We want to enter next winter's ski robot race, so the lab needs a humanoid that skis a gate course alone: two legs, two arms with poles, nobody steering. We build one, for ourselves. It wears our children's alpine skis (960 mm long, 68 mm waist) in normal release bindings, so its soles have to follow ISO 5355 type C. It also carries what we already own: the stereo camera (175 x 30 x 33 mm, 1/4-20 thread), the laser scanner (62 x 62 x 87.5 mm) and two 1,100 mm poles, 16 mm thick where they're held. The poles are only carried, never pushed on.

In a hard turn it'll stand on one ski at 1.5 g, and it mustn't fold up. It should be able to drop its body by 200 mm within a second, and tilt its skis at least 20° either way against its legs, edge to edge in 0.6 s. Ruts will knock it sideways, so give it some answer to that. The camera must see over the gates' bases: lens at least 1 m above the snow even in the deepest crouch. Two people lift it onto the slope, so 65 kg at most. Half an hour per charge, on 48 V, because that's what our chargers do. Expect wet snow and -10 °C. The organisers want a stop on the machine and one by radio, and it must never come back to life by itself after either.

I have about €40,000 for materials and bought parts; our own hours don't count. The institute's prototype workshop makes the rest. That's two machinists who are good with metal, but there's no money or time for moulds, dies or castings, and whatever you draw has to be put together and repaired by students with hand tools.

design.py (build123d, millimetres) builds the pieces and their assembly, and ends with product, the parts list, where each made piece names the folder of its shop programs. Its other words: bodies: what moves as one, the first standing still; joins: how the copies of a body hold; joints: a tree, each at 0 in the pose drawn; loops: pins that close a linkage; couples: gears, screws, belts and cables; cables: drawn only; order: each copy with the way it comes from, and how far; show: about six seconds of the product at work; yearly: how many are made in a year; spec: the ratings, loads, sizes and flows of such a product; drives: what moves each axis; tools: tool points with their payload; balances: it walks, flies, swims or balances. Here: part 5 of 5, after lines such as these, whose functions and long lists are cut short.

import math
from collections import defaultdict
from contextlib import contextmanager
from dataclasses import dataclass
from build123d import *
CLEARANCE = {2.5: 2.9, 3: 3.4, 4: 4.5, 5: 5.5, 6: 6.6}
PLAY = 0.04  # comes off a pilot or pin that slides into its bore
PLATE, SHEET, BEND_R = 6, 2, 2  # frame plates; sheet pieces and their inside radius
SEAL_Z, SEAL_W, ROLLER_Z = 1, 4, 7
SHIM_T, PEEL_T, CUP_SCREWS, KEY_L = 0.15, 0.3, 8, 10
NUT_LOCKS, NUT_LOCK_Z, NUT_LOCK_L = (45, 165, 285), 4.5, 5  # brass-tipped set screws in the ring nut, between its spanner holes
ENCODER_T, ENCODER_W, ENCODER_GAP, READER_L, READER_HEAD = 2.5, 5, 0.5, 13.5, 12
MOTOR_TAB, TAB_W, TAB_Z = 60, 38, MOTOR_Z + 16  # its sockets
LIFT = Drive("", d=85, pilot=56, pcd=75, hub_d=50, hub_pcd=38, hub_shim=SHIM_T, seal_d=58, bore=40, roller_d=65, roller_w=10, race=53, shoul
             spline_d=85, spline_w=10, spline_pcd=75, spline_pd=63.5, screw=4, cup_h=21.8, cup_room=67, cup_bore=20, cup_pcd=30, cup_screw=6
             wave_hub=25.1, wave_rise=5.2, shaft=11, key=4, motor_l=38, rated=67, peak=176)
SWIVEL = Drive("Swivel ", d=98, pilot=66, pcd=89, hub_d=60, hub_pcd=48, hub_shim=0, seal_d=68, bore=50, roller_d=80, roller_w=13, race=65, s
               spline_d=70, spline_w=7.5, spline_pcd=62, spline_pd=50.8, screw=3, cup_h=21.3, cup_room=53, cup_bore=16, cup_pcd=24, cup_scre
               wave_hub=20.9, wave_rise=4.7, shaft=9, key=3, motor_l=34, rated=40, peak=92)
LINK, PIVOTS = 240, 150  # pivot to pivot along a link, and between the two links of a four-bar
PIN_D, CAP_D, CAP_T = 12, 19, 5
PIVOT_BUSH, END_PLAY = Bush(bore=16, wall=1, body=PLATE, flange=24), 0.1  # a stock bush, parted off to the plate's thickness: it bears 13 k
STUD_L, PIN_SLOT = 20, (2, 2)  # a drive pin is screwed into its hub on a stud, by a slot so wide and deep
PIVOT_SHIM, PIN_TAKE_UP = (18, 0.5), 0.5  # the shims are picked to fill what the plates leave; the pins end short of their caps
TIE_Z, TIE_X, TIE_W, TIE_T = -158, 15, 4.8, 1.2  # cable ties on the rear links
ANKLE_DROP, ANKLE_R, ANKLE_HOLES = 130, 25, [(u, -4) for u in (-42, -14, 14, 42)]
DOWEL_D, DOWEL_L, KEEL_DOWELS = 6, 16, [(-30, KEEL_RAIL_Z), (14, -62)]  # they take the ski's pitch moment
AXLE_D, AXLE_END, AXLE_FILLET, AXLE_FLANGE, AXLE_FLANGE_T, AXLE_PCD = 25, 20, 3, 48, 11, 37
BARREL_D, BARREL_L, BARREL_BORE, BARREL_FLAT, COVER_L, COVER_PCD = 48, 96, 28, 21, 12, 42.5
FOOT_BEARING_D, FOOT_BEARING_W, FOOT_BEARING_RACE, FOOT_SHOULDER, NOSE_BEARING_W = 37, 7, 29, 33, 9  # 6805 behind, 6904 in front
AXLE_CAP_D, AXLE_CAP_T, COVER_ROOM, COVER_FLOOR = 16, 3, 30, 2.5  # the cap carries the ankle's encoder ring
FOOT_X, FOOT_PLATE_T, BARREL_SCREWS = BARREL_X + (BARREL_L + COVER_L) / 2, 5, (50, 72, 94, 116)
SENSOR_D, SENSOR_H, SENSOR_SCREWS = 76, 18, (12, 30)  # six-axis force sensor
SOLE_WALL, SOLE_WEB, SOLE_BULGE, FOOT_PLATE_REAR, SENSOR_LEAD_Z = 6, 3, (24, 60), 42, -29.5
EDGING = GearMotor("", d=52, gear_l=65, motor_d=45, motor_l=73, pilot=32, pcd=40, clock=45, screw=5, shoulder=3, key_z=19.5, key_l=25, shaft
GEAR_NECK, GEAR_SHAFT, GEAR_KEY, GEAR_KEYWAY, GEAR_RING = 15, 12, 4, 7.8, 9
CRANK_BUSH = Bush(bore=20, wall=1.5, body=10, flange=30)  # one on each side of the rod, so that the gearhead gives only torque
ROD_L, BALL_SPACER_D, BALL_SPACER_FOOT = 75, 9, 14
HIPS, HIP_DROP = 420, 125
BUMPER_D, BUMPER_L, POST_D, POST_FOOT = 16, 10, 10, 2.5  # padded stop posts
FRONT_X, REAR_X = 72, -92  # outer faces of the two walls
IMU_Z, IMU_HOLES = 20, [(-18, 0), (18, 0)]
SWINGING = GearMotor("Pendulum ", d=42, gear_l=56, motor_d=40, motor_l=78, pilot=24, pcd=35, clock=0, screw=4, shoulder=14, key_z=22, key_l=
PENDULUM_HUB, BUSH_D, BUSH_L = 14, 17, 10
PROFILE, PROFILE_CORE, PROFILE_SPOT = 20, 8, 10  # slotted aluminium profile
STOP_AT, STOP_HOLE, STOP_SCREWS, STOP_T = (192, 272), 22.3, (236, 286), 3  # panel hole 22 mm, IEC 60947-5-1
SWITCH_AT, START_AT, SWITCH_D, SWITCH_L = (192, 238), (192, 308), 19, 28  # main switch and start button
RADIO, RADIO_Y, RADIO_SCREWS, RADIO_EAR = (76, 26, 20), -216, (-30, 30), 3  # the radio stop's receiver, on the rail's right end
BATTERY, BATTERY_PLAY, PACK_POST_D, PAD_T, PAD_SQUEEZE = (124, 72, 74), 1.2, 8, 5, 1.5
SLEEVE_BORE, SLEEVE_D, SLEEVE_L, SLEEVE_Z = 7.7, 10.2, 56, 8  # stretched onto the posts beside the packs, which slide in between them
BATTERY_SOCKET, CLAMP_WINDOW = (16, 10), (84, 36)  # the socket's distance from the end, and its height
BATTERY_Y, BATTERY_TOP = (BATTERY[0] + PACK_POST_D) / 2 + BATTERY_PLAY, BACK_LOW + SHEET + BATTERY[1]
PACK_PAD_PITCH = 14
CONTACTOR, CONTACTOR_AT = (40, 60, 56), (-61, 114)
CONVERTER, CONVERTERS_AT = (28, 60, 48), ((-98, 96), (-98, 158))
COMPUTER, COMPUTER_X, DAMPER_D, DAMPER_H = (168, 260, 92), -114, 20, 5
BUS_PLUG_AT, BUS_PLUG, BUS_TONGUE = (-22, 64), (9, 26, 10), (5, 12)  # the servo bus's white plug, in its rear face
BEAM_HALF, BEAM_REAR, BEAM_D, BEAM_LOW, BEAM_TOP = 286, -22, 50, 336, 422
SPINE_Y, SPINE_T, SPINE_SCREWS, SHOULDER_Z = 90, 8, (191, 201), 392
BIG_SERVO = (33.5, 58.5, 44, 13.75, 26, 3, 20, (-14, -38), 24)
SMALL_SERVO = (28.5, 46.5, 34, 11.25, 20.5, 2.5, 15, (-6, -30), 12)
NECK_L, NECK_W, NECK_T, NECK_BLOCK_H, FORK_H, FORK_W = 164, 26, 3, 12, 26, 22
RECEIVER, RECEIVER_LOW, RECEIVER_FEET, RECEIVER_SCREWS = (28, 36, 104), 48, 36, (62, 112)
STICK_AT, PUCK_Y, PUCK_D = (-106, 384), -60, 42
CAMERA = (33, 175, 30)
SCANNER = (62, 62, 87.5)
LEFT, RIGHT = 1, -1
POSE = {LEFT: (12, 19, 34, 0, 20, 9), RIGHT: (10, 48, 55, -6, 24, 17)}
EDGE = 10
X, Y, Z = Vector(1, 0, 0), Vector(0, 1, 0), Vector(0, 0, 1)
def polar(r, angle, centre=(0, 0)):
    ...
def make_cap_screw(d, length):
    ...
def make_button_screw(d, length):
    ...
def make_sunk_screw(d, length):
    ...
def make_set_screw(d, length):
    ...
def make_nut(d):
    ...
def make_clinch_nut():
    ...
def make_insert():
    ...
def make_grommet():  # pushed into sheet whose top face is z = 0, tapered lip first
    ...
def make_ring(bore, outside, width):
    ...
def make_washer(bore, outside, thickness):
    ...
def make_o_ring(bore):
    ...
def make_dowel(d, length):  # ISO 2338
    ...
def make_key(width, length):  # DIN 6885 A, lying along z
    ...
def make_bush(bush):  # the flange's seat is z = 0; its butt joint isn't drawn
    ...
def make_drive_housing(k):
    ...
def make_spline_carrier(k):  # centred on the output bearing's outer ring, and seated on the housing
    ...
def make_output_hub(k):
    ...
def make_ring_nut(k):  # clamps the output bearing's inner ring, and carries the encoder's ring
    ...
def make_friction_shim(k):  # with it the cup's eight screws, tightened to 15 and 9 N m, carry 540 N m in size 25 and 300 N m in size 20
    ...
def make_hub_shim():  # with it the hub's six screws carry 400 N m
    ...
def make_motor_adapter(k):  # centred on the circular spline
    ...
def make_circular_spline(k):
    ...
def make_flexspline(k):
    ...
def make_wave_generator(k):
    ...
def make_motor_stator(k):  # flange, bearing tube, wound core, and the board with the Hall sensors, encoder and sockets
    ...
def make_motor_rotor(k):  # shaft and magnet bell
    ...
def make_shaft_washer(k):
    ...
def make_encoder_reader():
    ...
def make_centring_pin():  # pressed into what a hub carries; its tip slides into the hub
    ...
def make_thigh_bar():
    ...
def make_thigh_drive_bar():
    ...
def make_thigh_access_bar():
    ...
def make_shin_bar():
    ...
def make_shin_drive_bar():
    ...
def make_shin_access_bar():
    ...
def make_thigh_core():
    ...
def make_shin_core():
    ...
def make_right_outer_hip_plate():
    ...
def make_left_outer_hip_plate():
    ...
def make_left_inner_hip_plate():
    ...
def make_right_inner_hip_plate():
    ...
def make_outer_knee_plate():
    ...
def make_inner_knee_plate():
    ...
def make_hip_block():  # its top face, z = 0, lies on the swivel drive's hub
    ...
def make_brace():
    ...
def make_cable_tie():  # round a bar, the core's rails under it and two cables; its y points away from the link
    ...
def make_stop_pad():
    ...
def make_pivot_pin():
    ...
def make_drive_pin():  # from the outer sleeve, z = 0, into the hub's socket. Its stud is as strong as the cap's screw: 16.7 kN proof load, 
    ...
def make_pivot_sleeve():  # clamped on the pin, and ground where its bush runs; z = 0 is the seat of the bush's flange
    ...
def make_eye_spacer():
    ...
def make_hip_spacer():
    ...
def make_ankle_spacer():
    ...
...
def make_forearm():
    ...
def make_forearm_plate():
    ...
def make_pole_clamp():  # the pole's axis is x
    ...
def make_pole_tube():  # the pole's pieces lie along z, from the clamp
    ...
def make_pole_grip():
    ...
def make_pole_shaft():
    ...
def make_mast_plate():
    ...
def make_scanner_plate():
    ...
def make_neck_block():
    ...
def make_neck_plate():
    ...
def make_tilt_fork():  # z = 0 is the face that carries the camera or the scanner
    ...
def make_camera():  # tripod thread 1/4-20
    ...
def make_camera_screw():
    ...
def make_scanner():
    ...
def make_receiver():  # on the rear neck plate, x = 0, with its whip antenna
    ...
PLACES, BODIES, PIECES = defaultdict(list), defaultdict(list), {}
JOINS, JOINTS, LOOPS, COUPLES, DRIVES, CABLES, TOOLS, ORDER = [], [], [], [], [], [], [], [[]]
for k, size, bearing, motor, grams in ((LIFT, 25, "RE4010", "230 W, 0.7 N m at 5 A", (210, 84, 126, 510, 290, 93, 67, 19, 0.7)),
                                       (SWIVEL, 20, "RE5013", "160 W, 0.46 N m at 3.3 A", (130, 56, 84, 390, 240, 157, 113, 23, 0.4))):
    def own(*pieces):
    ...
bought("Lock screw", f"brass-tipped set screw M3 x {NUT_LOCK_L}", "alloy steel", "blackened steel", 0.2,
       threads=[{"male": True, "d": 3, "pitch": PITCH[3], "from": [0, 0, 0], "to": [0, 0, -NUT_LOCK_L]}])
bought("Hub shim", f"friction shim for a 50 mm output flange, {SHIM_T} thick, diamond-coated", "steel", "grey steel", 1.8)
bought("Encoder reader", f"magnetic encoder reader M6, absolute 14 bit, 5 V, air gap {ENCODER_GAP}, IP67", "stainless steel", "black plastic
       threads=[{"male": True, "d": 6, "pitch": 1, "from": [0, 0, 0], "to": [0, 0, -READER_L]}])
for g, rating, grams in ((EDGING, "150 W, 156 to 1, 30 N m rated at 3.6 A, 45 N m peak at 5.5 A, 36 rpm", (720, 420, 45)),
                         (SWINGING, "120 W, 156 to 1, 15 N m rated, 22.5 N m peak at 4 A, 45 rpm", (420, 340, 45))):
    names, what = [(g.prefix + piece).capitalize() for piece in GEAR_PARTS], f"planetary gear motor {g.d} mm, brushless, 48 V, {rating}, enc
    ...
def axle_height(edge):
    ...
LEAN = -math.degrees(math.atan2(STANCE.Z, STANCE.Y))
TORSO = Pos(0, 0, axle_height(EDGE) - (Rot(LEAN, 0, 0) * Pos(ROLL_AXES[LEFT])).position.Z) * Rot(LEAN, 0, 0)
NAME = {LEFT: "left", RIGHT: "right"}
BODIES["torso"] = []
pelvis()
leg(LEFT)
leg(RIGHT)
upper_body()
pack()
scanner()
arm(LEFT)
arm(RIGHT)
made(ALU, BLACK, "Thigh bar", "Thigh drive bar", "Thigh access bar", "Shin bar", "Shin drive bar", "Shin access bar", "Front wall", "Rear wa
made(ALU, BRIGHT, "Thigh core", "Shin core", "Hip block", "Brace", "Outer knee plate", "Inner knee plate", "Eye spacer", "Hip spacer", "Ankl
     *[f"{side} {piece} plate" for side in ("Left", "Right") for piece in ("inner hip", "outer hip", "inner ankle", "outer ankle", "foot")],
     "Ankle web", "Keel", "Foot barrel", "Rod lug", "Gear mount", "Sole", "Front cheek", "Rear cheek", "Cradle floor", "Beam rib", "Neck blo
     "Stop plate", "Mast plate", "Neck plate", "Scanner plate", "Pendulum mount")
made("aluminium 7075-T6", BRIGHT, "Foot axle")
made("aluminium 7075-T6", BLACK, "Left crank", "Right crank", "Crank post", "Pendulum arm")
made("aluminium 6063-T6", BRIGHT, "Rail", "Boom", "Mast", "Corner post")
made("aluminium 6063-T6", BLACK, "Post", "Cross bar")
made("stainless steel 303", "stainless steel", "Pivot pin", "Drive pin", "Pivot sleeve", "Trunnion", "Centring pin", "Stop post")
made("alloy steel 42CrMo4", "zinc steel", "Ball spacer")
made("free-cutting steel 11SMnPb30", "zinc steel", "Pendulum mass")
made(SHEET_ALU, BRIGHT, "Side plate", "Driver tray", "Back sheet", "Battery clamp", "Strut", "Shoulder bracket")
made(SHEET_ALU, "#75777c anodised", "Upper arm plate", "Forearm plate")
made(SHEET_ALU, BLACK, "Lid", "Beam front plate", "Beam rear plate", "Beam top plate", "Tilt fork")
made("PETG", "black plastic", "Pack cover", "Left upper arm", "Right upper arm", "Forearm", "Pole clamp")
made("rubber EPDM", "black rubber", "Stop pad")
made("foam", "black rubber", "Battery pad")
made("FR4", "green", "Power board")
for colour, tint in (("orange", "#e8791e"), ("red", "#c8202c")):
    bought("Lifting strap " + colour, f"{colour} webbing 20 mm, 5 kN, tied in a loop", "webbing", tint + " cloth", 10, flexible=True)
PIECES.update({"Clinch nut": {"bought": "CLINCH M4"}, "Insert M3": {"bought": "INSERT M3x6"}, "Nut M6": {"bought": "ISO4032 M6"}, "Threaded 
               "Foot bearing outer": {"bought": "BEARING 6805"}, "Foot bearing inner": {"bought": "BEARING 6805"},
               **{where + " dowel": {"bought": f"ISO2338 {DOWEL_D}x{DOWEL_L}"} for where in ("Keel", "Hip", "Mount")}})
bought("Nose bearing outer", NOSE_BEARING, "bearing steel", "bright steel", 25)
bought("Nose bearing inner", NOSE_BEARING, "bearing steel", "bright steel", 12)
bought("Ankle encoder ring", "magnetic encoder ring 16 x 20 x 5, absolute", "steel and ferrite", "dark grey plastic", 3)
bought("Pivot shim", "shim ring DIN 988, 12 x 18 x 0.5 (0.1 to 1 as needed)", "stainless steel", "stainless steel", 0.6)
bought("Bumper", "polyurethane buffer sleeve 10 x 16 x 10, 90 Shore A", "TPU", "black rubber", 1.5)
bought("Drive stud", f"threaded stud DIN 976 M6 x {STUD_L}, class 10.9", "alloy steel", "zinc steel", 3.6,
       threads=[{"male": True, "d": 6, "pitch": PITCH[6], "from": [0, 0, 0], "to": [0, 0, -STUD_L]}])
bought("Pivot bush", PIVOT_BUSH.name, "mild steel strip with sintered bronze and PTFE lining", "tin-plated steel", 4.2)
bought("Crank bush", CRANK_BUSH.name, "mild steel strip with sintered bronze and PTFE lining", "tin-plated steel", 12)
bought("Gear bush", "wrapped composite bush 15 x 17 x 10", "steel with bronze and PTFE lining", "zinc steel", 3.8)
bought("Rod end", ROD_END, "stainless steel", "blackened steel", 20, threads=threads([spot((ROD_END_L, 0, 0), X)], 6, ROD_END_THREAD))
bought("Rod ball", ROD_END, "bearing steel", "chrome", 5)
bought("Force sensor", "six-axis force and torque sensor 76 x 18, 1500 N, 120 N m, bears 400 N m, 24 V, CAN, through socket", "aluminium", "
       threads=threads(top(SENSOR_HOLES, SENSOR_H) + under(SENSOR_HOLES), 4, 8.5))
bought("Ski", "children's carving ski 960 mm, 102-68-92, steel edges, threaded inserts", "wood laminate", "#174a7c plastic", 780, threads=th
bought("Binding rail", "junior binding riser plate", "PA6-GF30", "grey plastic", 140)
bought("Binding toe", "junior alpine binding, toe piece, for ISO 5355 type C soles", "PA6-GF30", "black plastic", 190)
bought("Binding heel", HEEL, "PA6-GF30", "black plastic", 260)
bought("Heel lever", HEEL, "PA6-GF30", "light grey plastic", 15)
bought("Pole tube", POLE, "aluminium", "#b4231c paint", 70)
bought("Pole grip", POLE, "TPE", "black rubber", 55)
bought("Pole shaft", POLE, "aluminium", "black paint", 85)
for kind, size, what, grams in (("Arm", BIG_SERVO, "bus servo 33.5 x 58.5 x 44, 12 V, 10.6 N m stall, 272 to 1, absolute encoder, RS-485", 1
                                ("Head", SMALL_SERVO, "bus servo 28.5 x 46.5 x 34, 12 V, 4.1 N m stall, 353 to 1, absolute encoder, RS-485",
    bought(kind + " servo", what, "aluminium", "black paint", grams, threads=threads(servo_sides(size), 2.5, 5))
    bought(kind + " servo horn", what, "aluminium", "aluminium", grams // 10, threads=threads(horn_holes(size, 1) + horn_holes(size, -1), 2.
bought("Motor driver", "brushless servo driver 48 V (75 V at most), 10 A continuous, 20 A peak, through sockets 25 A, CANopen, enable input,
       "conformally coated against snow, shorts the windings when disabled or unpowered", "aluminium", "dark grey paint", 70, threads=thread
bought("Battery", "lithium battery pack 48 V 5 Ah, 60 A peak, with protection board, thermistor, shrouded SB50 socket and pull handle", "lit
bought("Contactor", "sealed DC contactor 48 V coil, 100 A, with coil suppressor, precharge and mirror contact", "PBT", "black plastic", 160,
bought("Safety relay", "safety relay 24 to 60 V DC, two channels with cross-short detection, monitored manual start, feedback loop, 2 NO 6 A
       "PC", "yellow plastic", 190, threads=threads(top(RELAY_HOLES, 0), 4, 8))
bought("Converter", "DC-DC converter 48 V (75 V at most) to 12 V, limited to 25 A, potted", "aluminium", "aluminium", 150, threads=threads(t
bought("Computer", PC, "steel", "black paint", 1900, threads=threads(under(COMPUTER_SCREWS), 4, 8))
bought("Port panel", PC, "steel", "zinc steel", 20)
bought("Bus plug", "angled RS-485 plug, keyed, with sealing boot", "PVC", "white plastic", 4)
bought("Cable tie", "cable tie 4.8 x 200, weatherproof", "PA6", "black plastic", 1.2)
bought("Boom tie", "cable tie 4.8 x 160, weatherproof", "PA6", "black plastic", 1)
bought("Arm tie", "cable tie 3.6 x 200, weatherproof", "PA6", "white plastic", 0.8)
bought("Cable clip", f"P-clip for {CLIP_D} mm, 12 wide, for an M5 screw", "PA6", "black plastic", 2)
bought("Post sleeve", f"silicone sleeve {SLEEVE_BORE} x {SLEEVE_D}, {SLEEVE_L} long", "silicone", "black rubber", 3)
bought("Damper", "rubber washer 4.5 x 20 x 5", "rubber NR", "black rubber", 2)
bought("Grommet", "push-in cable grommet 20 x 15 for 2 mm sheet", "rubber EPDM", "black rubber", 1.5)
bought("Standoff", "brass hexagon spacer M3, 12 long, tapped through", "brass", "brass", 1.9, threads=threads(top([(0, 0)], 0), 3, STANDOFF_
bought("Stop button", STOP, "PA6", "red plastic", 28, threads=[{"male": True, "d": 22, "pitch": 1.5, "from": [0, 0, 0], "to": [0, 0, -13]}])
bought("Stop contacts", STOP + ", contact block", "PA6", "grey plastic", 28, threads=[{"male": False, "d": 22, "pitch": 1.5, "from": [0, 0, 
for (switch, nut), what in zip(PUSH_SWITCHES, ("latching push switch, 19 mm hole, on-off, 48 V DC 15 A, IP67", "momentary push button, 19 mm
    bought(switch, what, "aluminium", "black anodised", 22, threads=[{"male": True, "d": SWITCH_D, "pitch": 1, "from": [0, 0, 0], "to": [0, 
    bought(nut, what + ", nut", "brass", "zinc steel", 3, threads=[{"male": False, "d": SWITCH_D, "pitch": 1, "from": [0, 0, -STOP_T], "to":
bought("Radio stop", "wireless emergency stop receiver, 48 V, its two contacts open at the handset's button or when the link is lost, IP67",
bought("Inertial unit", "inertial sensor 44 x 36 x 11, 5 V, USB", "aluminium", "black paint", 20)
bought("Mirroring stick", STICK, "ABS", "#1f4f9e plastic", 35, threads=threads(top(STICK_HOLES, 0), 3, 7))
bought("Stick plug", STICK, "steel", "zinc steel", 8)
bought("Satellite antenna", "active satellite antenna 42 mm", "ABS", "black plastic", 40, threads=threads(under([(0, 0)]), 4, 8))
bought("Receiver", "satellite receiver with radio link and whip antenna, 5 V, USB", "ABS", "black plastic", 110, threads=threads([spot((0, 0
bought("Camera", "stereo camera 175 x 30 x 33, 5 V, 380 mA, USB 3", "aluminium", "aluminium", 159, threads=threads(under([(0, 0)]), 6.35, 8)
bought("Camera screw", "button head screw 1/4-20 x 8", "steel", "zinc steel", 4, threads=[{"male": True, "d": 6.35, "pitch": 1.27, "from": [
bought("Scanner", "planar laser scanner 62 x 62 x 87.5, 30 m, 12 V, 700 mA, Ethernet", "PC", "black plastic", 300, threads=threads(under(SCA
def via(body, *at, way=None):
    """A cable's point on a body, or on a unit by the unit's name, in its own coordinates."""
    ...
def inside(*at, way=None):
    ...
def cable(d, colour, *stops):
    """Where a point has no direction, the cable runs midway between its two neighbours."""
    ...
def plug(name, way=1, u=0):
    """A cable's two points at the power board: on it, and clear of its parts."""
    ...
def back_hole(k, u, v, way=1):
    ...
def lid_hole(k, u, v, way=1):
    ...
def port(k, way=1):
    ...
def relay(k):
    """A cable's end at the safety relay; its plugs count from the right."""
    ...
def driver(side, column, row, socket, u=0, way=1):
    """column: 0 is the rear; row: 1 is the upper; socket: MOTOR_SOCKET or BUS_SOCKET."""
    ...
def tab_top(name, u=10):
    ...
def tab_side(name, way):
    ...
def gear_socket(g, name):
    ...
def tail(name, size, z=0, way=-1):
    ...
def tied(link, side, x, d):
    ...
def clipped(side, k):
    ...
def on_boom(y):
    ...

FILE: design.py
def half_turn(start, end):
    """A half circle from start to end, where the cable runs the opposite way."""
    middle, half = (start[1] + end[1]) / 2, (start[1] - end[1]) / 2
    return [start, *[("torso", middle + half * u + start[2] * (half.length * v), None) for u, v in (polar(1, angle) for angle in (45, 90, 135))], end]


def encoder_lead(k, name):
    head, bend = k.d / 2 + READER_HEAD, 12
    cable(3, "black", via(name, 0, head, k.reader_z, way=Y), via(name, 0, head + bend, k.reader_z + bend, way=Z),
          via(name, -10, MOTOR_TAB - 1 + bend, TAB_Z - bend, way=Z), tab_top(name, -10))


def leg_cables(s):
    """Four go out through the rear wall, down through the clip on the post, and in a loop to the hip."""
    n, w = NAME[s], -s
    yoke, hip, knee, ankle, foot = (f"{n} {part}" for part in ("cradle", "hip", "knee", "ankle", "foot"))
    cable(8, "black", driver(s, 0, 1, MOTOR_SOCKET, 10), inside(REAR_X + 3, s * 191, 184, way=-X), inside(-120, s * 198, 168), clipped(s, 0),
          inside(-126, s * 233, 20), via(yoke, -132, s * 3, -26), via(hip, -113, w * 48, 51), via(hip, -60, w * 97, 48), via(hip, 6, w * 124, 52), tab_side(f"{n} thigh", w))
    cable(8, "black", driver(s, 1, 1, MOTOR_SOCKET), inside(-28, s * 190, 186), inside(REAR_X + 3, s * 202, 184, way=-X), inside(-130, s * 217, 162), clipped(s, 1),
          inside(-137, s * 235, 10), via(yoke, -145, s * -2, -28), via(hip, -118, w * 50, 44), via(hip, -29, w * 81, -2), via(f"{n} thigh front", -21, w * 59, -84),
          via(knee, 54, w * 110, 122), tab_top(f"{n} shin"))
    cable(7, "black", driver(s, 2, 1, MOTOR_SOCKET, -8), inside(6, s * 193, 184), inside(REAR_X + 3, s * 204, 173, way=-X), inside(-120, s * 210, 152), clipped(s, 2),
          inside(-134, s * 243, 18), via(yoke, -131, s * 16, -27), via(hip, -108, w * 38, 33), via(hip, -79, w * 109, -9), tied(f"{n} thigh rear", s, TIE_X, 7), via(knee, -59, w * 139, 22),
          via(f"{n} shin front", -35, w * 75, -52), gear_socket(EDGING, f"{n} edging"))
    cable(5, "black", driver(s, 2, 1, MOTOR_SOCKET, 8), inside(16, s * 197, 183), inside(REAR_X + 3, s * 213, 173, way=-X), inside(-120, s * 219, 154), clipped(s, 3),
          inside(-140, s * 240, 22), via(yoke, -146, s * 18, -26), via(hip, -116, w * 31, 29), via(hip, -80, w * 91, -9), tied(f"{n} thigh rear", s, TIE_X - 6.2, 5), via(knee, -90, w * 119, 6),
          tied(f"{n} shin rear", s, TIE_X, 5), via(ankle, -69, w * 96, -7), via(ankle, -54, w * 59, -86), via(foot, -11, w * 47, -18), via(foot, 24, w * 15, -29),
          via(foot, FOOT_X - SENSOR_D / 2, 0, SENSOR_LEAD_Z, way=X))
    cable(3, "black", via(f"{n} ankle reader", 0, 0, READER_HEAD, way=Z), via(foot, 151, w * 52, -14), via(foot, 159, w * 27, -27), via(foot, 147, w * 6, -29),
          via(foot, FOOT_X + SENSOR_D / 2, 0, SENSOR_LEAD_Z, way=-X))
    cable(8, "black", driver(s, 0, -1, MOTOR_SOCKET), inside(-55, s * 195, 29), inside(-68, s * 184, -48), via(yoke, -52, w * 122, -24), tab_top(f"{n} hip swivel"))
    cable(8, "black", driver(s, 1, -1, MOTOR_SOCKET), inside(14, s * 196, 71), inside(FRONT_X - 3, s * 206, 96, way=X), inside(128, s * 210, 98), tab_top(f"{n} hip roll"))
    for k, joint in ((LIFT, "hip roll"), (SWIVEL, "hip swivel"), (LIFT, "thigh"), (LIFT, "shin")):
        encoder_lead(k, f"{n} {joint}")


def driver_bus(s):
    """Each row of drivers has its own supply; the CAN runs from the computer along the upper row and back along the lower."""
    hole, n = (4 if s == LEFT else 0), NAME[s]
    if s == LEFT:
        turns = [inside(-167, 59, 91), inside(-155, 92, 79)], [inside(-158, 32, 68), inside(-142, 61, 51)]
    else:
        turns = [inside(-157, -35, 74), inside(-148, -67, 63)], [inside(-165, -30, 80), inside(-143, -76, 67)]
    cable(7, "black", *plug(n + " lower drivers"), *turns[0], *back_hole(hole, 3.6, 0), inside(-41, s * 93, 57), inside(-37, s * 151, 37), inside(-45, s * 190, 66),
          inside(-59, s * 184, 101), driver(s, 0, -1, BUS_SOCKET, -SUPPLY_PIN, -1))
    cable(7, "black", *plug(n + " upper drivers"), *turns[1], *back_hole(hole, -3.6, 0), inside(-42, s * 96, 30), inside(-29, s * 151, 36), inside(-39, s * 197, 72),
          inside(-56, s * 195, 114), driver(s, 0, 1, BUS_SOCKET, -SUPPLY_PIN, -1))
    chain = [(0, 1), (1, 1), (2, 1), *[(2, -1)] * (s == LEFT), (1, -1), (0, -1)]
    for a, b in zip(chain, chain[1:]):
        way = b[0] - a[0] if a[1] == b[1] else None
        cable(3, "black", *half_turn(driver(s, *a, BUS_SOCKET, CAN_PIN * (way or 1)), driver(s, *b, BUS_SOCKET, -CAN_PIN * (way or -1), -1)))
        if way:
            cable(7, "black", *half_turn(driver(s, *a, BUS_SOCKET, SUPPLY_PIN * way), driver(s, *b, BUS_SOCKET, -SUPPLY_PIN * way, -1)))
    cable(3, "black", port(9 if s == LEFT else 0), inside(-4, s * SPINE_Y, 250, way=Y * s), inside(-31, s * 198, 241), *lid_hole(4 if s == LEFT else 3, 4, -3.5 * s, -1),
          inside(-57, s * 220, 166), inside(-72, s * 190, 141), driver(s, 0, 1, BUS_SOCKET, -CAN_PIN, -1))


def arm_cables(s):
    n, pitch = NAME[s], NAME[s] + " shoulder pitch"
    shoulder, upper = n + " shoulder", n + " upper arm"
    turn = [inside(-166, 33, 134), inside(-139, 32, 66)] if s == LEFT else [inside(-170, -7, 132), inside(-145, -18, 59)]
    cable(5, "black", *plug(n + " arm"), *turn, *back_hole(3 if s == LEFT else 1, 0, 4.2), inside(-49, s * 38, 109),
          inside(-22, s * 45, 170), *lid_hole(2 if s == LEFT else 0, 2.5, 2.5 * s), inside(0, s * 57, 274), inside(1, s * SPINE_Y, 300, way=Y * s), inside(-2, s * 213, 311), tail(pitch, BIG_SERVO, -10))
    # Two loops behind the shoulder have the slack for the arm's full swing, back and outward
    cable(5, "black", tail(pitch, BIG_SERVO, 6, 1), inside(-20, s * 275, 323), inside(-62, s * 290, 328), inside(-91, s * 298, 358),
          via(shoulder, -71, s * 14, 2), via(shoulder, -BIG_SERVO[2] / 2, s * 14, 8, way=X))
    cable(5, "black", via(shoulder, -BIG_SERVO[2] / 2, s * 24, -8, way=-X), via(shoulder, -55, s * 37, -27), via(upper, -31, s * -28, -73), via(upper, -6, s * -12, -98), tail(n + " elbow", BIG_SERVO))


def head_cables():
    low, whip = RECEIVER_LOW, -SMALL_SERVO[0] / 2 - NECK_T - RECEIVER_FEET - RECEIVER[0] / 2
    cable(5, "black", *plug("neck"), inside(-165, 4, 128), inside(-142, 1, 66), *back_hole(2, 2.5, 4), inside(-48, 8, 116), inside(-12, 3, 179), *lid_hole(1, 3, 3), inside(-3, 9, 289),
          inside(-49, 45, 345), inside(-69, 60, 412), tail("neck pan", SMALL_SERVO, -8))
    cable(5, "black", tail("neck pan", SMALL_SERVO, 8, 1), inside(-72, 61, 474), via("neck", 0, 26, 70), tail("neck tilt", SMALL_SERVO))
    cable(4, "black", via("head", -CAMERA[0] / 2, 40, FORK_H + CAMERA[2] / 2, way=-X), via("neck", -47, 45, 186), via("neck", -48, 34, 140), via("neck", -35, 25, 40),
          inside(-99, 28, 422), inside(-70, 43, 361), inside(-43, 49, 321), inside(-14, 56, 280), port(8, -1))
    cable(4, "black", via("neck", whip, 8, low, way=-Z), inside(-134, 4, 439), inside(-125, -12, 376), inside(-67, -13, 344), inside(-14, -10, 290), port(4, -1))
    cable(3, "black", via("neck", whip, -8, low, way=-Z), inside(-126, -20, 414), inside(-70, -55, 420), inside(BEAM_MID - PUCK_D / 2, PUCK_Y, BEAM_TOP + SHEET + 5, way=X))
    cable(5, "black", inside(BEAM_REAR - SHEET - 12, STICK_AT[0] + 2, STICK_AT[1] + 46, way=Z), inside(-62, -86, 457), inside(-86, -64, 402), inside(-52, -60, 333), inside(-9, -42, 283), port(2, -1))
    cable(4, "white", inside(BEAM_REAR - SHEET - 12, STICK_AT[0], STICK_AT[1] - 20, way=-Z), inside(-56, -76, 327), inside(-63, -38, 346), inside(-60, -1, 377), inside(-54, 20, 345),
          inside(-14, 20, 290), port(6, -1))


def scanner_cables():
    cable(5, "black", *plug("scanner"), inside(-159, -31, 134), inside(-140, -40, 65), *back_hole(1, -3.6, -2), inside(-41, -71, 49), inside(2, -140, 37), inside(25, -213, 57),
          inside(FRONT_X - 3, -239, 75, way=X), inside(107, -260, -17), inside(125, -258, -26), *on_boom(-2), inside(267, -221, -27),
          inside(263, -111, -26), inside(274, -64, -35), inside(285, -25, -47), tail("scanner tilt", SMALL_SERVO, -6))
    cable(5, "black", port(1), inside(-11, -64, 256), inside(1, -SPINE_Y, 260, way=-Y), inside(-26, -199, 254), *lid_hole(3, -1, -3, -1), inside(-32, -243, 163), inside(28, -247, 106),
          inside(FRONT_X - 3, -242, 89, way=X), inside(126, -286, 23), inside(154, -266, -9), *on_boom(4), inside(260, -220, -24),
          inside(245, -107, -15), inside(221, -20, 31), via("scanner", -SCANNER[0] / 2, 0, FORK_H + 20, way=X))


def pack_cables():
    x, (y, z), half = REAR_X - SHEET, CONTACTOR_AT, PACK_PAD_PITCH / 2

    def pole(side, u):
        return inside(x - BATTERY[2] + BATTERY_SOCKET[0], side * BATTERY_Y - u, BATTERY_TOP + BATTERY_SOCKET[1], way=Z)

    def converter(k, v, way):
        return inside(x - CONVERTER[2], CONVERTERS_AT[k][0] + 4, CONVERTERS_AT[k][1] + v, way=X * way)

    cable(5, "black", pole(LEFT, -half), inside(-204, 83, 101), inside(-178, 116, 108), *plug("left pack", -1, -half))
    cable(5, "red", pole(LEFT, half), inside(-196, 56, 98), inside(-176, 76, 119), *plug("left pack", -1, half))
    cable(5, "black", pole(RIGHT, -half), inside(-184, -45, 80), inside(-191, 48, 76), *plug("right pack", -1, -half))
    cable(5, "red", pole(RIGHT, half), inside(-182, -42, 96), inside(-174, 35, 84), *plug("right pack", -1, half))
    cable(8, "red", *plug("contactor in"), inside(-185, 34, 114), inside(-189, -41, 106), inside(x - CONTACTOR[2], y, z - 10, way=X))
    cable(8, "red", *plug("contactor out"), inside(-182, 12, 124), inside(-183, -42, 124), inside(x - CONTACTOR[2], y, z + 10, way=X))
    cable(3, "red", *plug("coil"), inside(-148, 40, 157), inside(-140, -30, 159), inside(-124, -52, 151), inside(x - 28, y, z + CONTACTOR[0] / 2 - 1, way=-Z))
    cable(3, "black", inside(x - 40, y, z + CONTACTOR[0] / 2 - 1, way=Z), inside(-146, -52, 160), inside(-172, -24, 180), inside(-196, 6, 180), relay(1))
    cable(4, "red", *plug("safety relay"), inside(-170, 88, 144, way=-X), inside(-193, 84, 158, way=Z), relay(4))
    cable(5, "red", *plug("logic converter"), inside(-175, 58, 151), inside(-194, -60, 133), inside(-171, -87, 117), converter(0, 14, 1))
    cable(5, "red", *plug("servo converter"), inside(-170, 11, 157), inside(-171, -74, 170), converter(1, 14, 1))
    cable(7, "yellow", converter(1, -14, -1), inside(-176, -68, 147), inside(-169, 4, 143), *plug("servo supply", -1))
    cable(7, "yellow", converter(0, -14, -1), inside(-176, -75, 73), inside(-160, -22, 56), *back_hole(2, -3.5, 0), inside(-47, -8, 80), inside(-17, -4, 172), *lid_hole(1, -1.5, -3),
          inside(-15, 4, 242), port(5, -1))


def torso_cables():
    cable(7, "black", driver(LEFT, 2, -1, MOTOR_SOCKET, -8), inside(FRONT_X - 3, 194, 60, way=X), inside(132, 150, 84), inside(248, 44, 119), gear_socket(SWINGING, "pendulum"))
    cable(3, "black", inside(FRONT_X + 6, 0, IMU_Z + 18, way=Z), inside(84, -34, 76), inside(90, -70, 140), inside(FRONT_X - 3, -74, 166, way=-X), inside(15, -51, 176), *lid_hole(0, -3, 3),
          inside(-16, -28, 240), port(3, -1))
    cable(5, "white", inside(REAR_X - PROFILE + 44, *STOP_AT, way=X), inside(-44, 216, 252), *lid_hole(4, 1, 4, -1), inside(-59, 238, 165), inside(-73, 220, 87), inside(-73, 151, 38), inside(-59, 81, 50),
          *back_hole(3, 4, -2, -1), inside(-132, 61, 65), inside(-168, 66, 110), inside(-196, 60, 152), relay(3))
    cable(3, "black", inside(REAR_X - PROFILE - STOP_T + SWITCH_L, *START_AT, way=X), inside(REAR_X - PROFILE + 38, STOP_AT[0], STOP_AT[1] + 11, way=-Z))
    cable(3, "black", port(7), inside(-14, 22, 236), *lid_hole(2, -3.5, -3, -1), inside(-36, 0, 170), *back_hole(5, 0, 0, -1), inside(-134, -38, 178), inside(-184, -14, 170), relay(0))
    cable(5, "red", inside(REAR_X - PROFILE - STOP_T + SWITCH_L, *SWITCH_AT, way=X), inside(-59, 211, 238), *lid_hole(4, -3.5, -1, -1), inside(-61, 231, 167), inside(-76, 213, 85), inside(-77, 141, 33), inside(-51, 71, 31),
          *back_hole(3, -3, -2.5, -1), inside(-146, 42, 60), inside(-176, 89, 110), *plug("main switch", -1))
    cable(4, "black", via("radio stop", RADIO[0] / 2, 0, RADIO[2] / 2, way=X), inside(-118, -278, 300), inside(-101, -278, 200), inside(-119, -274, 111), inside(-143, -236, 63),
          inside(REAR_X + 3, -190, 43, way=X), inside(-70, -140, 22), inside(-56, -60, 34), *back_hole(1, 3.5, -2.5, -1), inside(-167, -20, 53), inside(-203, 22, 104), inside(-200, 38, 152), relay(2))
    cable(4, "white", via("bus plug", 0, BUS_PLUG[1] - BUS_PLUG[0], BUS_PLUG[2] / 2, way=Y), inside(-191, -2, 319), inside(-136, 95, 317), inside(-126, 140, 333), inside(-129, 198, 345),
          inside(-134, 256, 292), inside(-132, 290, 208), inside(-135, 295, 158), inside(-141, 218, 61), inside(REAR_X + 3, 190, 43, way=X), inside(-64, 138, 22), inside(-52, 41, 32),
          *back_hole(2, 3.5, -3.5, -1), inside(-152, -7, 54), inside(-162, -27, 120), *plug("servo bus", -1))


PLUG_H, CLIP_PLACES = 26, [(4.1, -4.1), (4.1, 4.1), (-4.1, -4.1), (-4.1, 4.1)]
MOTOR_SOCKET, BUS_SOCKET, SUPPLY_PIN, CAN_PIN = 1, -1, 3.6, 14
for side in (LEFT, RIGHT):
    leg_cables(side)
    driver_bus(side)
    arm_cables(side)
head_cables()
scanner_cables()
pack_cables()
torso_cables()


def copies(name, piece):
    return [at * piece for at in PLACES[name]]


if __name__ == "__main__":
    assembly = Compound(children=[
        *copies("Front wall", make_front_wall()),  # Front wall
        *copies("Drive housing", make_drive_housing(LIFT)),  # Drive housing
        *copies("Output seal", make_ring(LIFT.hub_d, LIFT.seal_d, SEAL_W)),  # Output seal
        *copies("Output bearing outer", make_ring(LIFT.race + 0.2, LIFT.roller_d, LIFT.roller_w)),  # Output bearing outer
        *copies("Output bearing inner", make_ring(LIFT.bore, LIFT.race - 0.2, LIFT.roller_w)),  # Output bearing inner
        *copies("Output hub", make_output_hub(LIFT)),  # Output hub
        *copies("Ring nut", make_ring_nut(LIFT)),  # Ring nut
        *copies("Encoder ring", make_ring(LIFT.nut_d, LIFT.nut_d + 2 * ENCODER_T, ENCODER_W)),  # Encoder ring
        *copies("Housing o-ring", make_o_ring(LIFT.roller_d)),  # Housing o-ring
        *copies("Bearing shim", make_washer(LIFT.ledge, LIFT.roller_d - 0.2, PEEL_T)),  # Bearing shim
        *copies("Spline carrier", make_spline_carrier(LIFT)),  # Spline carrier
        *copies("Friction shim", make_friction_shim(LIFT)),  # Friction shim
        *copies("Flexspline", make_flexspline(LIFT)),  # Flexspline
        *copies("Lock screw", make_set_screw(3, NUT_LOCK_L)),  # Lock screw
        *copies("Circular spline", make_circular_spline(LIFT)),  # Circular spline
        *copies("Adapter o-ring", make_o_ring(LIFT.spline_d)),  # Adapter o-ring
        *copies("Motor stator", make_motor_stator(LIFT)),  # Motor stator
        *copies("Motor rotor", make_motor_rotor(LIFT)),  # Motor rotor
        *copies("Motor adapter", make_motor_adapter(LIFT)),  # Motor adapter

        *copies("Motor key", make_key(LIFT.key, KEY_L)),  # Motor key
        *copies("Wave generator", make_wave_generator(LIFT)),  # Wave generator
        *copies("Shaft washer", make_shaft_washer(LIFT)),  # Shaft washer
        *copies("Swivel drive housing", make_drive_housing(SWIVEL)),  # Swivel drive housing
        *copies("Swivel output seal", make_ring(SWIVEL.hub_d, SWIVEL.seal_d, SEAL_W)),  # Swivel output seal
        *copies("Swivel output bearing outer", make_ring(SWIVEL.race + 0.2, SWIVEL.roller_d, SWIVEL.roller_w)),  # Swivel output bearing outer
        *copies("Swivel output bearing inner", make_ring(SWIVEL.bore, SWIVEL.race - 0.2, SWIVEL.roller_w)),  # Swivel output bearing inner
        *copies("Swivel output hub", make_output_hub(SWIVEL)),  # Swivel output hub
        *copies("Swivel ring nut", make_ring_nut(SWIVEL)),  # Swivel ring nut
        *copies("Swivel encoder ring", make_ring(SWIVEL.nut_d, SWIVEL.nut_d + 2 * ENCODER_T, ENCODER_W)),  # Swivel encoder ring
        *copies("Swivel housing o-ring", make_o_ring(SWIVEL.roller_d)),  # Swivel housing o-ring
        *copies("Swivel bearing shim", make_washer(SWIVEL.ledge, SWIVEL.roller_d - 0.2, PEEL_T)),  # Swivel bearing shim
        *copies("Swivel spline carrier", make_spline_carrier(SWIVEL)),  # Swivel spline carrier
        *copies("Swivel friction shim", make_friction_shim(SWIVEL)),  # Swivel friction shim
        *copies("Swivel flexspline", make_flexspline(SWIVEL)),  # Swivel flexspline
        *copies("Swivel circular spline", make_circular_spline(SWIVEL)),  # Swivel circular spline
        *copies("Swivel adapter o-ring", make_o_ring(SWIVEL.spline_d)),  # Swivel adapter o-ring
        *copies("Swivel motor stator", make_motor_stator(SWIVEL)),  # Swivel motor stator
        *copies("Swivel motor rotor", make_motor_rotor(SWIVEL)),  # Swivel motor rotor
        *copies("Swivel motor adapter", make_motor_adapter(SWIVEL)),  # Swivel motor adapter
        *copies("Swivel motor key", make_key(SWIVEL.key, KEY_L)),  # Swivel motor key
        *copies("Swivel wave generator", make_wave_generator(SWIVEL)),  # Swivel wave generator
        *copies("Swivel shaft washer", make_shaft_washer(SWIVEL)),  # Swivel shaft washer
        *copies("Encoder reader", make_encoder_reader()),  # Encoder reader
        *copies("Hub shim", make_hub_shim()),  # Hub shim
        *copies("Pivot shim", make_washer(PIN_D, *PIVOT_SHIM)),  # Pivot shim
        *copies("Stop post", make_stop_post()),  # Stop post
        *copies("Bumper", make_ring(POST_D - 0.4, BUMPER_D, BUMPER_L)),  # Bumper
        *copies("Pendulum mount", make_pendulum_mount()),  # Pendulum mount
        *copies("Boom", make_boom()),  # Boom
        *copies("Front cheek", make_front_cheek()),  # Front cheek
        *copies("Centring pin", make_centring_pin()),  # Centring pin
        *copies("Pendulum arm", make_pendulum_arm()),  # Pendulum arm
        *copies("Pendulum mass", make_pendulum_mass()),  # Pendulum mass
        *copies("Radio stop", make_radio_stop()),  # Radio stop
        *copies("Inertial unit", make_inertial_unit()),  # Inertial unit
        *copies("Spine", make_spine()),  # Spine
        *copies("Driver tray", make_driver_tray()),  # Driver tray
        *copies("Clinch nut", make_clinch_nut()),  # Clinch nut
        *copies("Motor driver", make_motor_driver()),  # Motor driver
        *copies("Rear wall", make_rear_wall()),  # Rear wall
        *copies("Pivot bush", make_bush(PIVOT_BUSH)),  # Pivot bush
        *copies("Pivot sleeve", make_pivot_sleeve()),  # Pivot sleeve
        *copies("Cradle floor", make_cradle_floor()),  # Cradle floor
        *copies("Rear cheek", make_rear_cheek()),  # Rear cheek
        *copies("Hip block", make_hip_block()),  # Hip block
        *copies("Trunnion", make_trunnion()),  # Trunnion
        *copies("Pivot cap", make_pivot_cap()),  # Pivot cap
        *copies("Left inner hip plate", make_left_inner_hip_plate()),  # Left inner hip plate
        *copies("Thigh core", make_thigh_core()),  # Thigh core
        *copies("Eye spacer", make_eye_spacer()),  # Eye spacer
        *copies("Thigh access bar", make_thigh_access_bar()),  # Thigh access bar
        *copies("Thigh drive bar", make_thigh_drive_bar()),  # Thigh drive bar
        *copies("Hip spacer", make_hip_spacer()),  # Hip spacer
        *copies("Brace", make_brace()),  # Brace
        *copies("Thigh bar", make_thigh_bar()),  # Thigh bar
        *copies("Stop pad", make_stop_pad()),  # Stop pad
        *copies("Cable tie", make_cable_tie()),  # Cable tie
        *copies("Left outer hip plate", make_left_outer_hip_plate()),  # Left outer hip plate
        *copies("Drive pin", make_drive_pin()),  # Drive pin
        *copies("Drive stud", make_threaded_rod(STUD_L)),  # Drive stud
        *copies("Pivot pin", make_pivot_pin()),  # Pivot pin
        *copies("Inner knee plate", make_inner_knee_plate()),  # Inner knee plate
        *copies("Shin core", make_shin_core()),  # Shin core
        *copies("Shin access bar", make_shin_access_bar()),  # Shin access bar
        *copies("Shin drive bar", make_shin_drive_bar()),  # Shin drive bar
        *copies("Shin bar", make_shin_bar()),  # Shin bar
        *copies("Outer knee plate", make_outer_knee_plate()),  # Outer knee plate
        *copies("Keel", make_keel()),  # Keel
        *copies("Foot axle", make_foot_axle()),  # Foot axle
        *copies("Left inner ankle plate", make_left_inner_ankle_plate()),  # Left inner ankle plate
        *copies("Gear mount", make_gear_mount()),  # Gear mount
        *copies("Gear bush", make_ring(GEAR_NECK + PLAY, BUSH_D, BUSH_L)),  # Gear bush
        *copies("Ankle web", make_ankle_web()),  # Ankle web
        *copies("Left outer ankle plate", make_left_outer_ankle_plate()),  # Left outer ankle plate
        *copies("Foot barrel", make_foot_barrel()),  # Foot barrel
        *copies("Foot bearing outer", make_ring(FOOT_BEARING_RACE, FOOT_BEARING_D, FOOT_BEARING_W)),  # Foot bearing outer
        *copies("Foot bearing inner", make_ring(AXLE_D, FOOT_BEARING_RACE - 0.2, FOOT_BEARING_W)),  # Foot bearing inner
        *copies("Nose bearing outer", make_ring(FOOT_BEARING_RACE, FOOT_BEARING_D, NOSE_BEARING_W)),  # Nose bearing outer
        *copies("Nose bearing inner", make_ring(AXLE_END, FOOT_BEARING_RACE - 0.2, NOSE_BEARING_W)),  # Nose bearing inner
        *copies("Ankle encoder ring", make_ring(AXLE_CAP_D, BARREL_D - 2 * (READER_L + ENCODER_GAP), ENCODER_W)),  # Ankle encoder ring
        *copies("Barrel cover", make_barrel_cover()),  # Barrel cover
        *copies("Keel dowel", make_dowel(DOWEL_D, DOWEL_L)),  # Keel dowel
        *copies("Hip dowel", make_dowel(DOWEL_D, DOWEL_L)),  # Hip dowel
        *copies("Mount dowel", make_dowel(DOWEL_D, DOWEL_L)),  # Mount dowel
        *copies("Left foot plate", make_left_foot_plate()),  # Left foot plate
        *copies("Rod lug", make_rod_lug()),  # Rod lug
        *copies("Axle cap", make_axle_cap()),  # Axle cap
        *copies("Sole", make_sole()),  # Sole
        *copies("Force sensor", make_force_sensor()),  # Force sensor
        *copies("Binding rail", make_binding_rail()),  # Binding rail
        *copies("Ski", make_ski()),  # Ski
        *copies("Binding toe", make_binding_toe()),  # Binding toe
        *copies("Binding heel", make_binding_heel()),  # Binding heel
        *copies("Heel lever", make_heel_lever()),  # Heel lever
        *copies("Ankle spacer", make_ankle_spacer()),  # Ankle spacer
        *copies("Gearhead", make_gearhead(EDGING)),  # Gearhead
        *copies("Pendulum gearhead", make_gearhead(SWINGING)),  # Pendulum gearhead
        *copies("Gear motor", make_gear_motor(EDGING)),  # Gear motor
        *copies("Pendulum gear motor", make_gear_motor(SWINGING)),  # Pendulum gear motor
        *copies("Gear shaft", make_gear_shaft(EDGING)),  # Gear shaft
        *copies("Pendulum gear shaft", make_gear_shaft(SWINGING)),  # Pendulum gear shaft
        *copies("Crank key", make_key(GEAR_KEY, EDGING.key_l)),  # Crank key
        *copies("Pendulum crank key", make_key(GEAR_KEY, SWINGING.key_l)),  # Pendulum crank key
        *copies("Left crank", make_left_crank()),  # Left crank
        *copies("Right crank", make_right_crank()),  # Right crank
        *copies("Crank bush", make_bush(CRANK_BUSH)),  # Crank bush
        *copies("Crank post", make_crank_post()),  # Crank post
        *copies("Crank bracket", make_crank_bracket()),  # Crank bracket
        *copies("Threaded rod", make_threaded_rod(ROD_L)),  # Threaded rod
        *copies("Nut M6", make_nut(6)),  # Nut M6
        *copies("Rod end", make_rod_end()),  # Rod end
        *copies("Rod ball", make_rod_ball()),  # Rod ball
        *copies("Ball spacer", make_ball_spacer()),  # Ball spacer
        *copies("Right inner hip plate", make_right_inner_hip_plate()),  # Right inner hip plate
        *copies("Right outer hip plate", make_right_outer_hip_plate()),  # Right outer hip plate
        *copies("Right inner ankle plate", make_right_inner_ankle_plate()),  # Right inner ankle plate
        *copies("Right outer ankle plate", make_right_outer_ankle_plate()),  # Right outer ankle plate
        *copies("Right foot plate", make_right_foot_plate()),  # Right foot plate
        *copies("Side plate", make_side_plate()),  # Side plate
        *copies("Lid", make_lid()),  # Lid
        *copies("Grommet", make_grommet()),  # Grommet
        *copies("Damper", make_ring(CLEARANCE[4], DAMPER_D, DAMPER_H)),  # Damper
        *copies("Computer", make_computer()),  # Computer
        *copies("Port panel", make_port_panel()),  # Port panel
        *copies("Bus plug", make_bus_plug()),  # Bus plug
        *copies("Beam rear plate", make_beam_rear_plate()),  # Beam rear plate
        *copies("Mirroring stick", make_mirroring_stick()),  # Mirroring stick
        *copies("Stick plug", make_stick_plug()),  # Stick plug
        *copies("Arm servo", make_arm_servo()),  # Arm servo
        *copies("Arm servo horn", make_arm_servo_horn()),  # Arm servo horn
        *copies("Beam rib", make_beam_rib()),  # Beam rib
        *copies("Beam front plate", make_beam_front_plate()),  # Beam front plate
        *copies("Beam top plate", make_beam_top_plate()),  # Beam top plate
        *copies("Satellite antenna", make_satellite_antenna()),  # Satellite antenna
        *copies("Lifting strap orange", make_lifting_strap()),  # Lifting strap orange
        *copies("Post", make_post()),  # Post
        *copies("Cable clip", make_cable_clip()),  # Cable clip
        *copies("Corner post", make_corner_post()),  # Corner post
        *copies("Lifting strap red", make_lifting_strap()),  # Lifting strap red
        *copies("Stop plate", make_stop_plate()),  # Stop plate
        *copies("Stop button", make_stop_button()),  # Stop button
        *copies("Stop contacts", make_stop_contacts()),  # Stop contacts
        *copies("Main switch", make_main_switch()),  # Main switch
        *copies("Switch nut", make_switch_nut()),  # Switch nut
        *copies("Start button", make_main_switch()),  # Start button
        *copies("Start nut", make_switch_nut()),  # Start nut
        *copies("Rail", make_rail()),  # Rail
        *copies("Mast", make_mast()),  # Mast
        *copies("Mast plate", make_mast_plate()),  # Mast plate
        *copies("Head servo", make_head_servo()),  # Head servo
        *copies("Head servo horn", make_head_servo_horn()),  # Head servo horn
        *copies("Neck block", make_neck_block()),  # Neck block
        *copies("Neck plate", make_neck_plate()),  # Neck plate
        *copies("Receiver", make_receiver()),  # Receiver
        *copies("Tilt fork", make_tilt_fork()),  # Tilt fork
        *copies("Camera", make_camera()),  # Camera
        *copies("Camera screw", make_camera_screw()),  # Camera screw
        *copies("Strut", make_strut()),  # Strut
        *copies("Back sheet", make_back_sheet()),  # Back sheet
        *copies("Contactor", make_contactor()),  # Contactor
        *copies("Safety relay", make_safety_relay()),  # Safety relay
        *copies("Converter", make_converter()),  # Converter
        *copies("Pack post", make_pack_post()),  # Pack post
        *copies("Post sleeve", make_ring(SLEEVE_BORE, SLEEVE_D, SLEEVE_L)),  # Post sleeve
        *copies("Clamp post", make_clamp_post()),  # Clamp post
        *copies("Standoff", make_standoff()),  # Standoff
        *copies("Power board", make_power_board()),  # Power board
        *copies("Battery", make_battery()),  # Battery
        *copies("Cover post", make_cover_post()),  # Cover post
        *copies("Battery clamp", make_battery_clamp()),  # Battery clamp
        *copies("Battery pad", make_battery_pad()),  # Battery pad
        *copies("Pack cover", make_pack_cover()),  # Pack cover
        *copies("Cross bar", make_cross_bar()),  # Cross bar
        *copies("Boom tie", make_boom_tie()),  # Boom tie
        *copies("Scanner plate", make_scanner_plate()),  # Scanner plate
        *copies("Scanner", make_scanner()),  # Scanner
        *copies("Shoulder bracket", make_shoulder_bracket()),  # Shoulder bracket
        *copies("Upper arm plate", make_upper_arm_plate()),  # Upper arm plate
        *copies("Left upper arm", make_left_upper_arm()),  # Left upper arm
        *copies("Arm tie", make_arm_tie()),  # Arm tie
        *copies("Forearm", make_forearm()),  # Forearm
        *copies("Insert M3", make_insert()),  # Insert M3
        *copies("Forearm plate", make_forearm_plate()),  # Forearm plate
        *copies("Pole tube", make_pole_tube()),  # Pole tube
        *copies("Pole grip", make_pole_grip()),  # Pole grip
        *copies("Pole shaft", make_pole_shaft()),  # Pole shaft
        *copies("Pole clamp", make_pole_clamp()),  # Pole clamp
        *copies("Right upper arm", make_right_upper_arm()),  # Right upper arm
        *copies("Button screw M2.5x6", make_button_screw(2.5, 6)),  # Button screw M2.5x6
        *copies("Button screw M2.5x10", make_button_screw(2.5, 10)),  # Button screw M2.5x10
        *copies("Button screw M3x6", make_button_screw(3, 6)),  # Button screw M3x6
        *copies("Button screw M3x8", make_button_screw(3, 8)),  # Button screw M3x8
        *copies("Button screw M4x8", make_button_screw(4, 8)),  # Button screw M4x8
        *copies("Button screw M4x10", make_button_screw(4, 10)),  # Button screw M4x10
        *copies("Button screw M4x12", make_button_screw(4, 12)),  # Button screw M4x12
        *copies("Button screw M5x12", make_button_screw(5, 12)),  # Button screw M5x12
        *copies("Button screw M5x16", make_button_screw(5, 16)),  # Button screw M5x16
        *copies("Button screw M5x20", make_button_screw(5, 20)),  # Button screw M5x20
        *copies("Button screw M5x25", make_button_screw(5, 25)),  # Button screw M5x25
        *copies("Cap screw M2.5x16", make_cap_screw(2.5, 16)),  # Cap screw M2.5x16
        *copies("Cap screw M2.5x20", make_cap_screw(2.5, 20)),  # Cap screw M2.5x20
        *copies("Cap screw M3x8", make_cap_screw(3, 8)),  # Cap screw M3x8
        *copies("Cap screw M3x10", make_cap_screw(3, 10)),  # Cap screw M3x10
        *copies("Cap screw M3x16", make_cap_screw(3, 16)),  # Cap screw M3x16
        *copies("Cap screw M3x18", make_cap_screw(3, 18)),  # Cap screw M3x18
        *copies("Cap screw M4x12", make_cap_screw(4, 12)),  # Cap screw M4x12
        *copies("Cap screw M4x25", make_cap_screw(4, 25)),  # Cap screw M4x25
        *copies("Cap screw M4x55", make_cap_screw(4, 55)),  # Cap screw M4x55
        *copies("Cap screw M5x16", make_cap_screw(5, 16)),  # Cap screw M5x16
        *copies("Cap screw M5x25", make_cap_screw(5, 25)),  # Cap screw M5x25
        *copies("Cap screw M5x50", make_cap_screw(5, 50)),  # Cap screw M5x50
        *copies("Cap screw M6x16", make_cap_screw(6, 16)),  # Cap screw M6x16
        *copies("Cap screw M6x20", make_cap_screw(6, 20)),  # Cap screw M6x20
        *copies("Cap screw M6x30", make_cap_screw(6, 30)),  # Cap screw M6x30
        *copies("Set screw M4x8", make_set_screw(4, 8)),  # Set screw M4x8
        *copies("Sunk screw M3x12", make_sunk_screw(3, 12)),  # Sunk screw M3x12
        *copies("Sunk screw M4x10", make_sunk_screw(4, 10)),  # Sunk screw M4x10
        *copies("Sunk screw M4x12", make_sunk_screw(4, 12)),  # Sunk screw M4x12
        *copies("Sunk screw M4x16", make_sunk_screw(4, 16)),  # Sunk screw M4x16
        *copies("Sunk screw M4x20", make_sunk_screw(4, 20)),  # Sunk screw M4x20
        *copies("Sunk screw M5x12", make_sunk_screw(5, 12)),  # Sunk screw M5x12
        *copies("Sunk screw M5x14", make_sunk_screw(5, 14)),  # Sunk screw M5x14
        *copies("Sunk screw M5x16", make_sunk_screw(5, 16)),  # Sunk screw M5x16
        *copies("Sunk screw M5x25", make_sunk_screw(5, 25)),  # Sunk screw M5x25
        *copies("Sunk screw M6x14", make_sunk_screw(6, 14)),  # Sunk screw M6x14
        *copies("Sunk screw M6x16", make_sunk_screw(6, 16)),  # Sunk screw M6x16
        *copies("Sunk screw M6x18", make_sunk_screw(6, 18)),  # Sunk screw M6x18
        *copies("Sunk screw M6x20", make_sunk_screw(6, 20)),  # Sunk screw M6x20
        *copies("Sunk screw M6x25", make_sunk_screw(6, 25)),  # Sunk screw M6x25
    ])


def stance(rolls, ahead, edge, swivel):
    """The legs' moves that keep both skis on the snow: each hip's roll, how far each ankle lies ahead of its hip, and the skis' edge and heading."""
    move = {}
    for side, roll, x in zip((LEFT, RIGHT), rolls, ahead):
        down = ((TORSO * Pos(0, side * HIPS / 2, 0)).position.Z - axle_height(edge)) / math.cos(math.radians(LEAN + side * roll)) - HIP_DROP - ANKLE_DROP
        bend, swing = math.degrees(math.acos(math.hypot(down, x) / 2 / LINK)), math.degrees(math.atan2(x, down))
        move.update({f"{NAME[side]} {joint}": round(angle - drawn, 1) for joint, angle, drawn in zip(("hip roll", "thigh", "shin"), (roll, bend + swing, bend - swing), POSE[side])})
        move.update({f"{NAME[side]} edging": edge - EDGE - side * (roll - POSE[side][0]), f"{NAME[side]} hip swivel": swivel})
    return move


def poles(left, right):
    return {f"{NAME[side]} {joint}": angle - drawn for side, angles in ((LEFT, left), (RIGHT, right))
            for joint, angle, drawn in zip(("shoulder pitch", "shoulder roll", "elbow"), angles, POSE[side][3:])}


def look(pan, tilt, scan, pendulum):
    return {"neck pan": pan, "neck tilt": tilt, "scanner tilt": scan, "pendulum": pendulum}


SHOW = [{"move": {**stance((0, 19), (20, 0), 0, 0), **poles((20, 5, 50), (0, 26, 20)), **look(40, 12, 25, 0)}, "seconds": 1.5},
        {"move": {**stance((-12, 28), (60, -50), -25, 10), **poles((-12, 40, 24), (6, 40, 10)), **look(60, -15, -25, 30)}, "seconds": 1.5},
        {"move": {**stance((2, 18), (-40, 30), 0, -8), **poles((0, 22, 14), (19, 24, 31)), **look(-50, 15, 20, -30)}, "seconds": 1.5}]
SHOW.append({"move": dict.fromkeys(SHOW[0]["move"], 0), "seconds": 1.5})

product = {
    "name": "Skiing humanoid robot",
    "yearly": 1,  # a team's competition machine
    "pieces": PIECES,
    "bodies": dict(BODIES),
    "joins": JOINS,
    "joints": JOINTS,
    "loops": LOOPS,
    "couples": COUPLES,
    "drives": DRIVES,
    "tools": TOOLS,
    # Rails: 48 V from two packs in parallel, charged alike. Each has a 40 A MAXI fuse in a 50 A holder on the power board and two 6 mm2 leads, soldered there, with a shrouded plug; 7 A in the mean.
    #   Drive rail, 48 V: through the contactor (16 mm2 leads on studs). All eleven motors take 51 A at their ratings, and 100 A at their peaks.
    #     It feeds four rows of two or three drivers, 30 A peak for a second at most, each behind its own 25 A fuse, by 7 mm cables and jumpers (2 x 2.5 mm2, and the enable core).
    #     A diode across the contactor returns braking energy to the packs when it is open; a 58 V suppressor clamps the rail if they are cut off too.
    #     The CAN has 3 mm cables of its own, one chain a side from the computer.
    #   Logic rail, 48 V, 4 A: through a 10 A fuse, which also guards the switch's lead, and the main switch to one converter, which gives the computer 12 V, 15 A.
    #   Servo rail, 12 V, 25 A at most: the other converter, behind a 10 A fuse on the drive rail, feeds four RS-485 chains (each arm, the neck, the scanner's servo),
    #     each behind its own 10 A fuse, by 5 mm cables (2 x 0.75 mm2, and the bus); the long white cable brings their bus from the computer.
    #   No lead fits a socket of the board that has another job, and the converters' leads are soldered.
    # Each of the eight joint motors has its own driver (10 A, 20 A peak) and an 8 mm cable (3 x 1 mm2, Hall sensors and encoders); each of the three gear motors a driver and a 7 mm cable.
    # Each joint's absolute encoder plugs into its motor's socket, and each ankle's into the force sensor's through socket.
    #   A 5 mm cable takes both to the ankle's driver, whose sensor supply is limited to 0.5 A.
    # Camera, receiver and inertial unit (USB, 5 V), scanner (Ethernet, 12 V) and mirroring stick (HDMI, 5 V) plug into the computer, whose own fan cools it.
    # Stop circuit: main switch and a 2 A fuse feed the safety relay (4 mm cable) and, from its terminals, the radio stop. Stop button (5 mm white cable) and radio stop (4 mm)
    #   have a contact in each of its two channels. The computer's watchdog has one in the first, and the computer reads the signal contact (3 mm cable).
    #   Any of them drops the relay, which cuts the drivers and the servos; the computer runs on. It stays dropped until the start button is pressed and let go,
    #   and then starts only if the contactor's mirror contact (3 mm cable) shows that it has opened.
    #   One output feeds the contactor's coil. The other feeds the drivers' enable inputs at 24 V, through a resistor and a diode, so that no short in a row's cable can hold the coil.
    # No axis has a brake: disabled drivers short their motors, and the legs sink slowly onto their pads and stops.
    "cables": CABLES,
    "order": ORDER[0],
    "balances": True,
    "show": SHOW,
    "spec": {"grams": 50000, "volts": 48,
             "loads": [{"joint": "left " + joint, "newton_metres": peak} for joint, peak in (("hip roll", 170), ("thigh", 165), ("shin", 165), ("edging", 52))]},  # 1.5 g on one ski
}
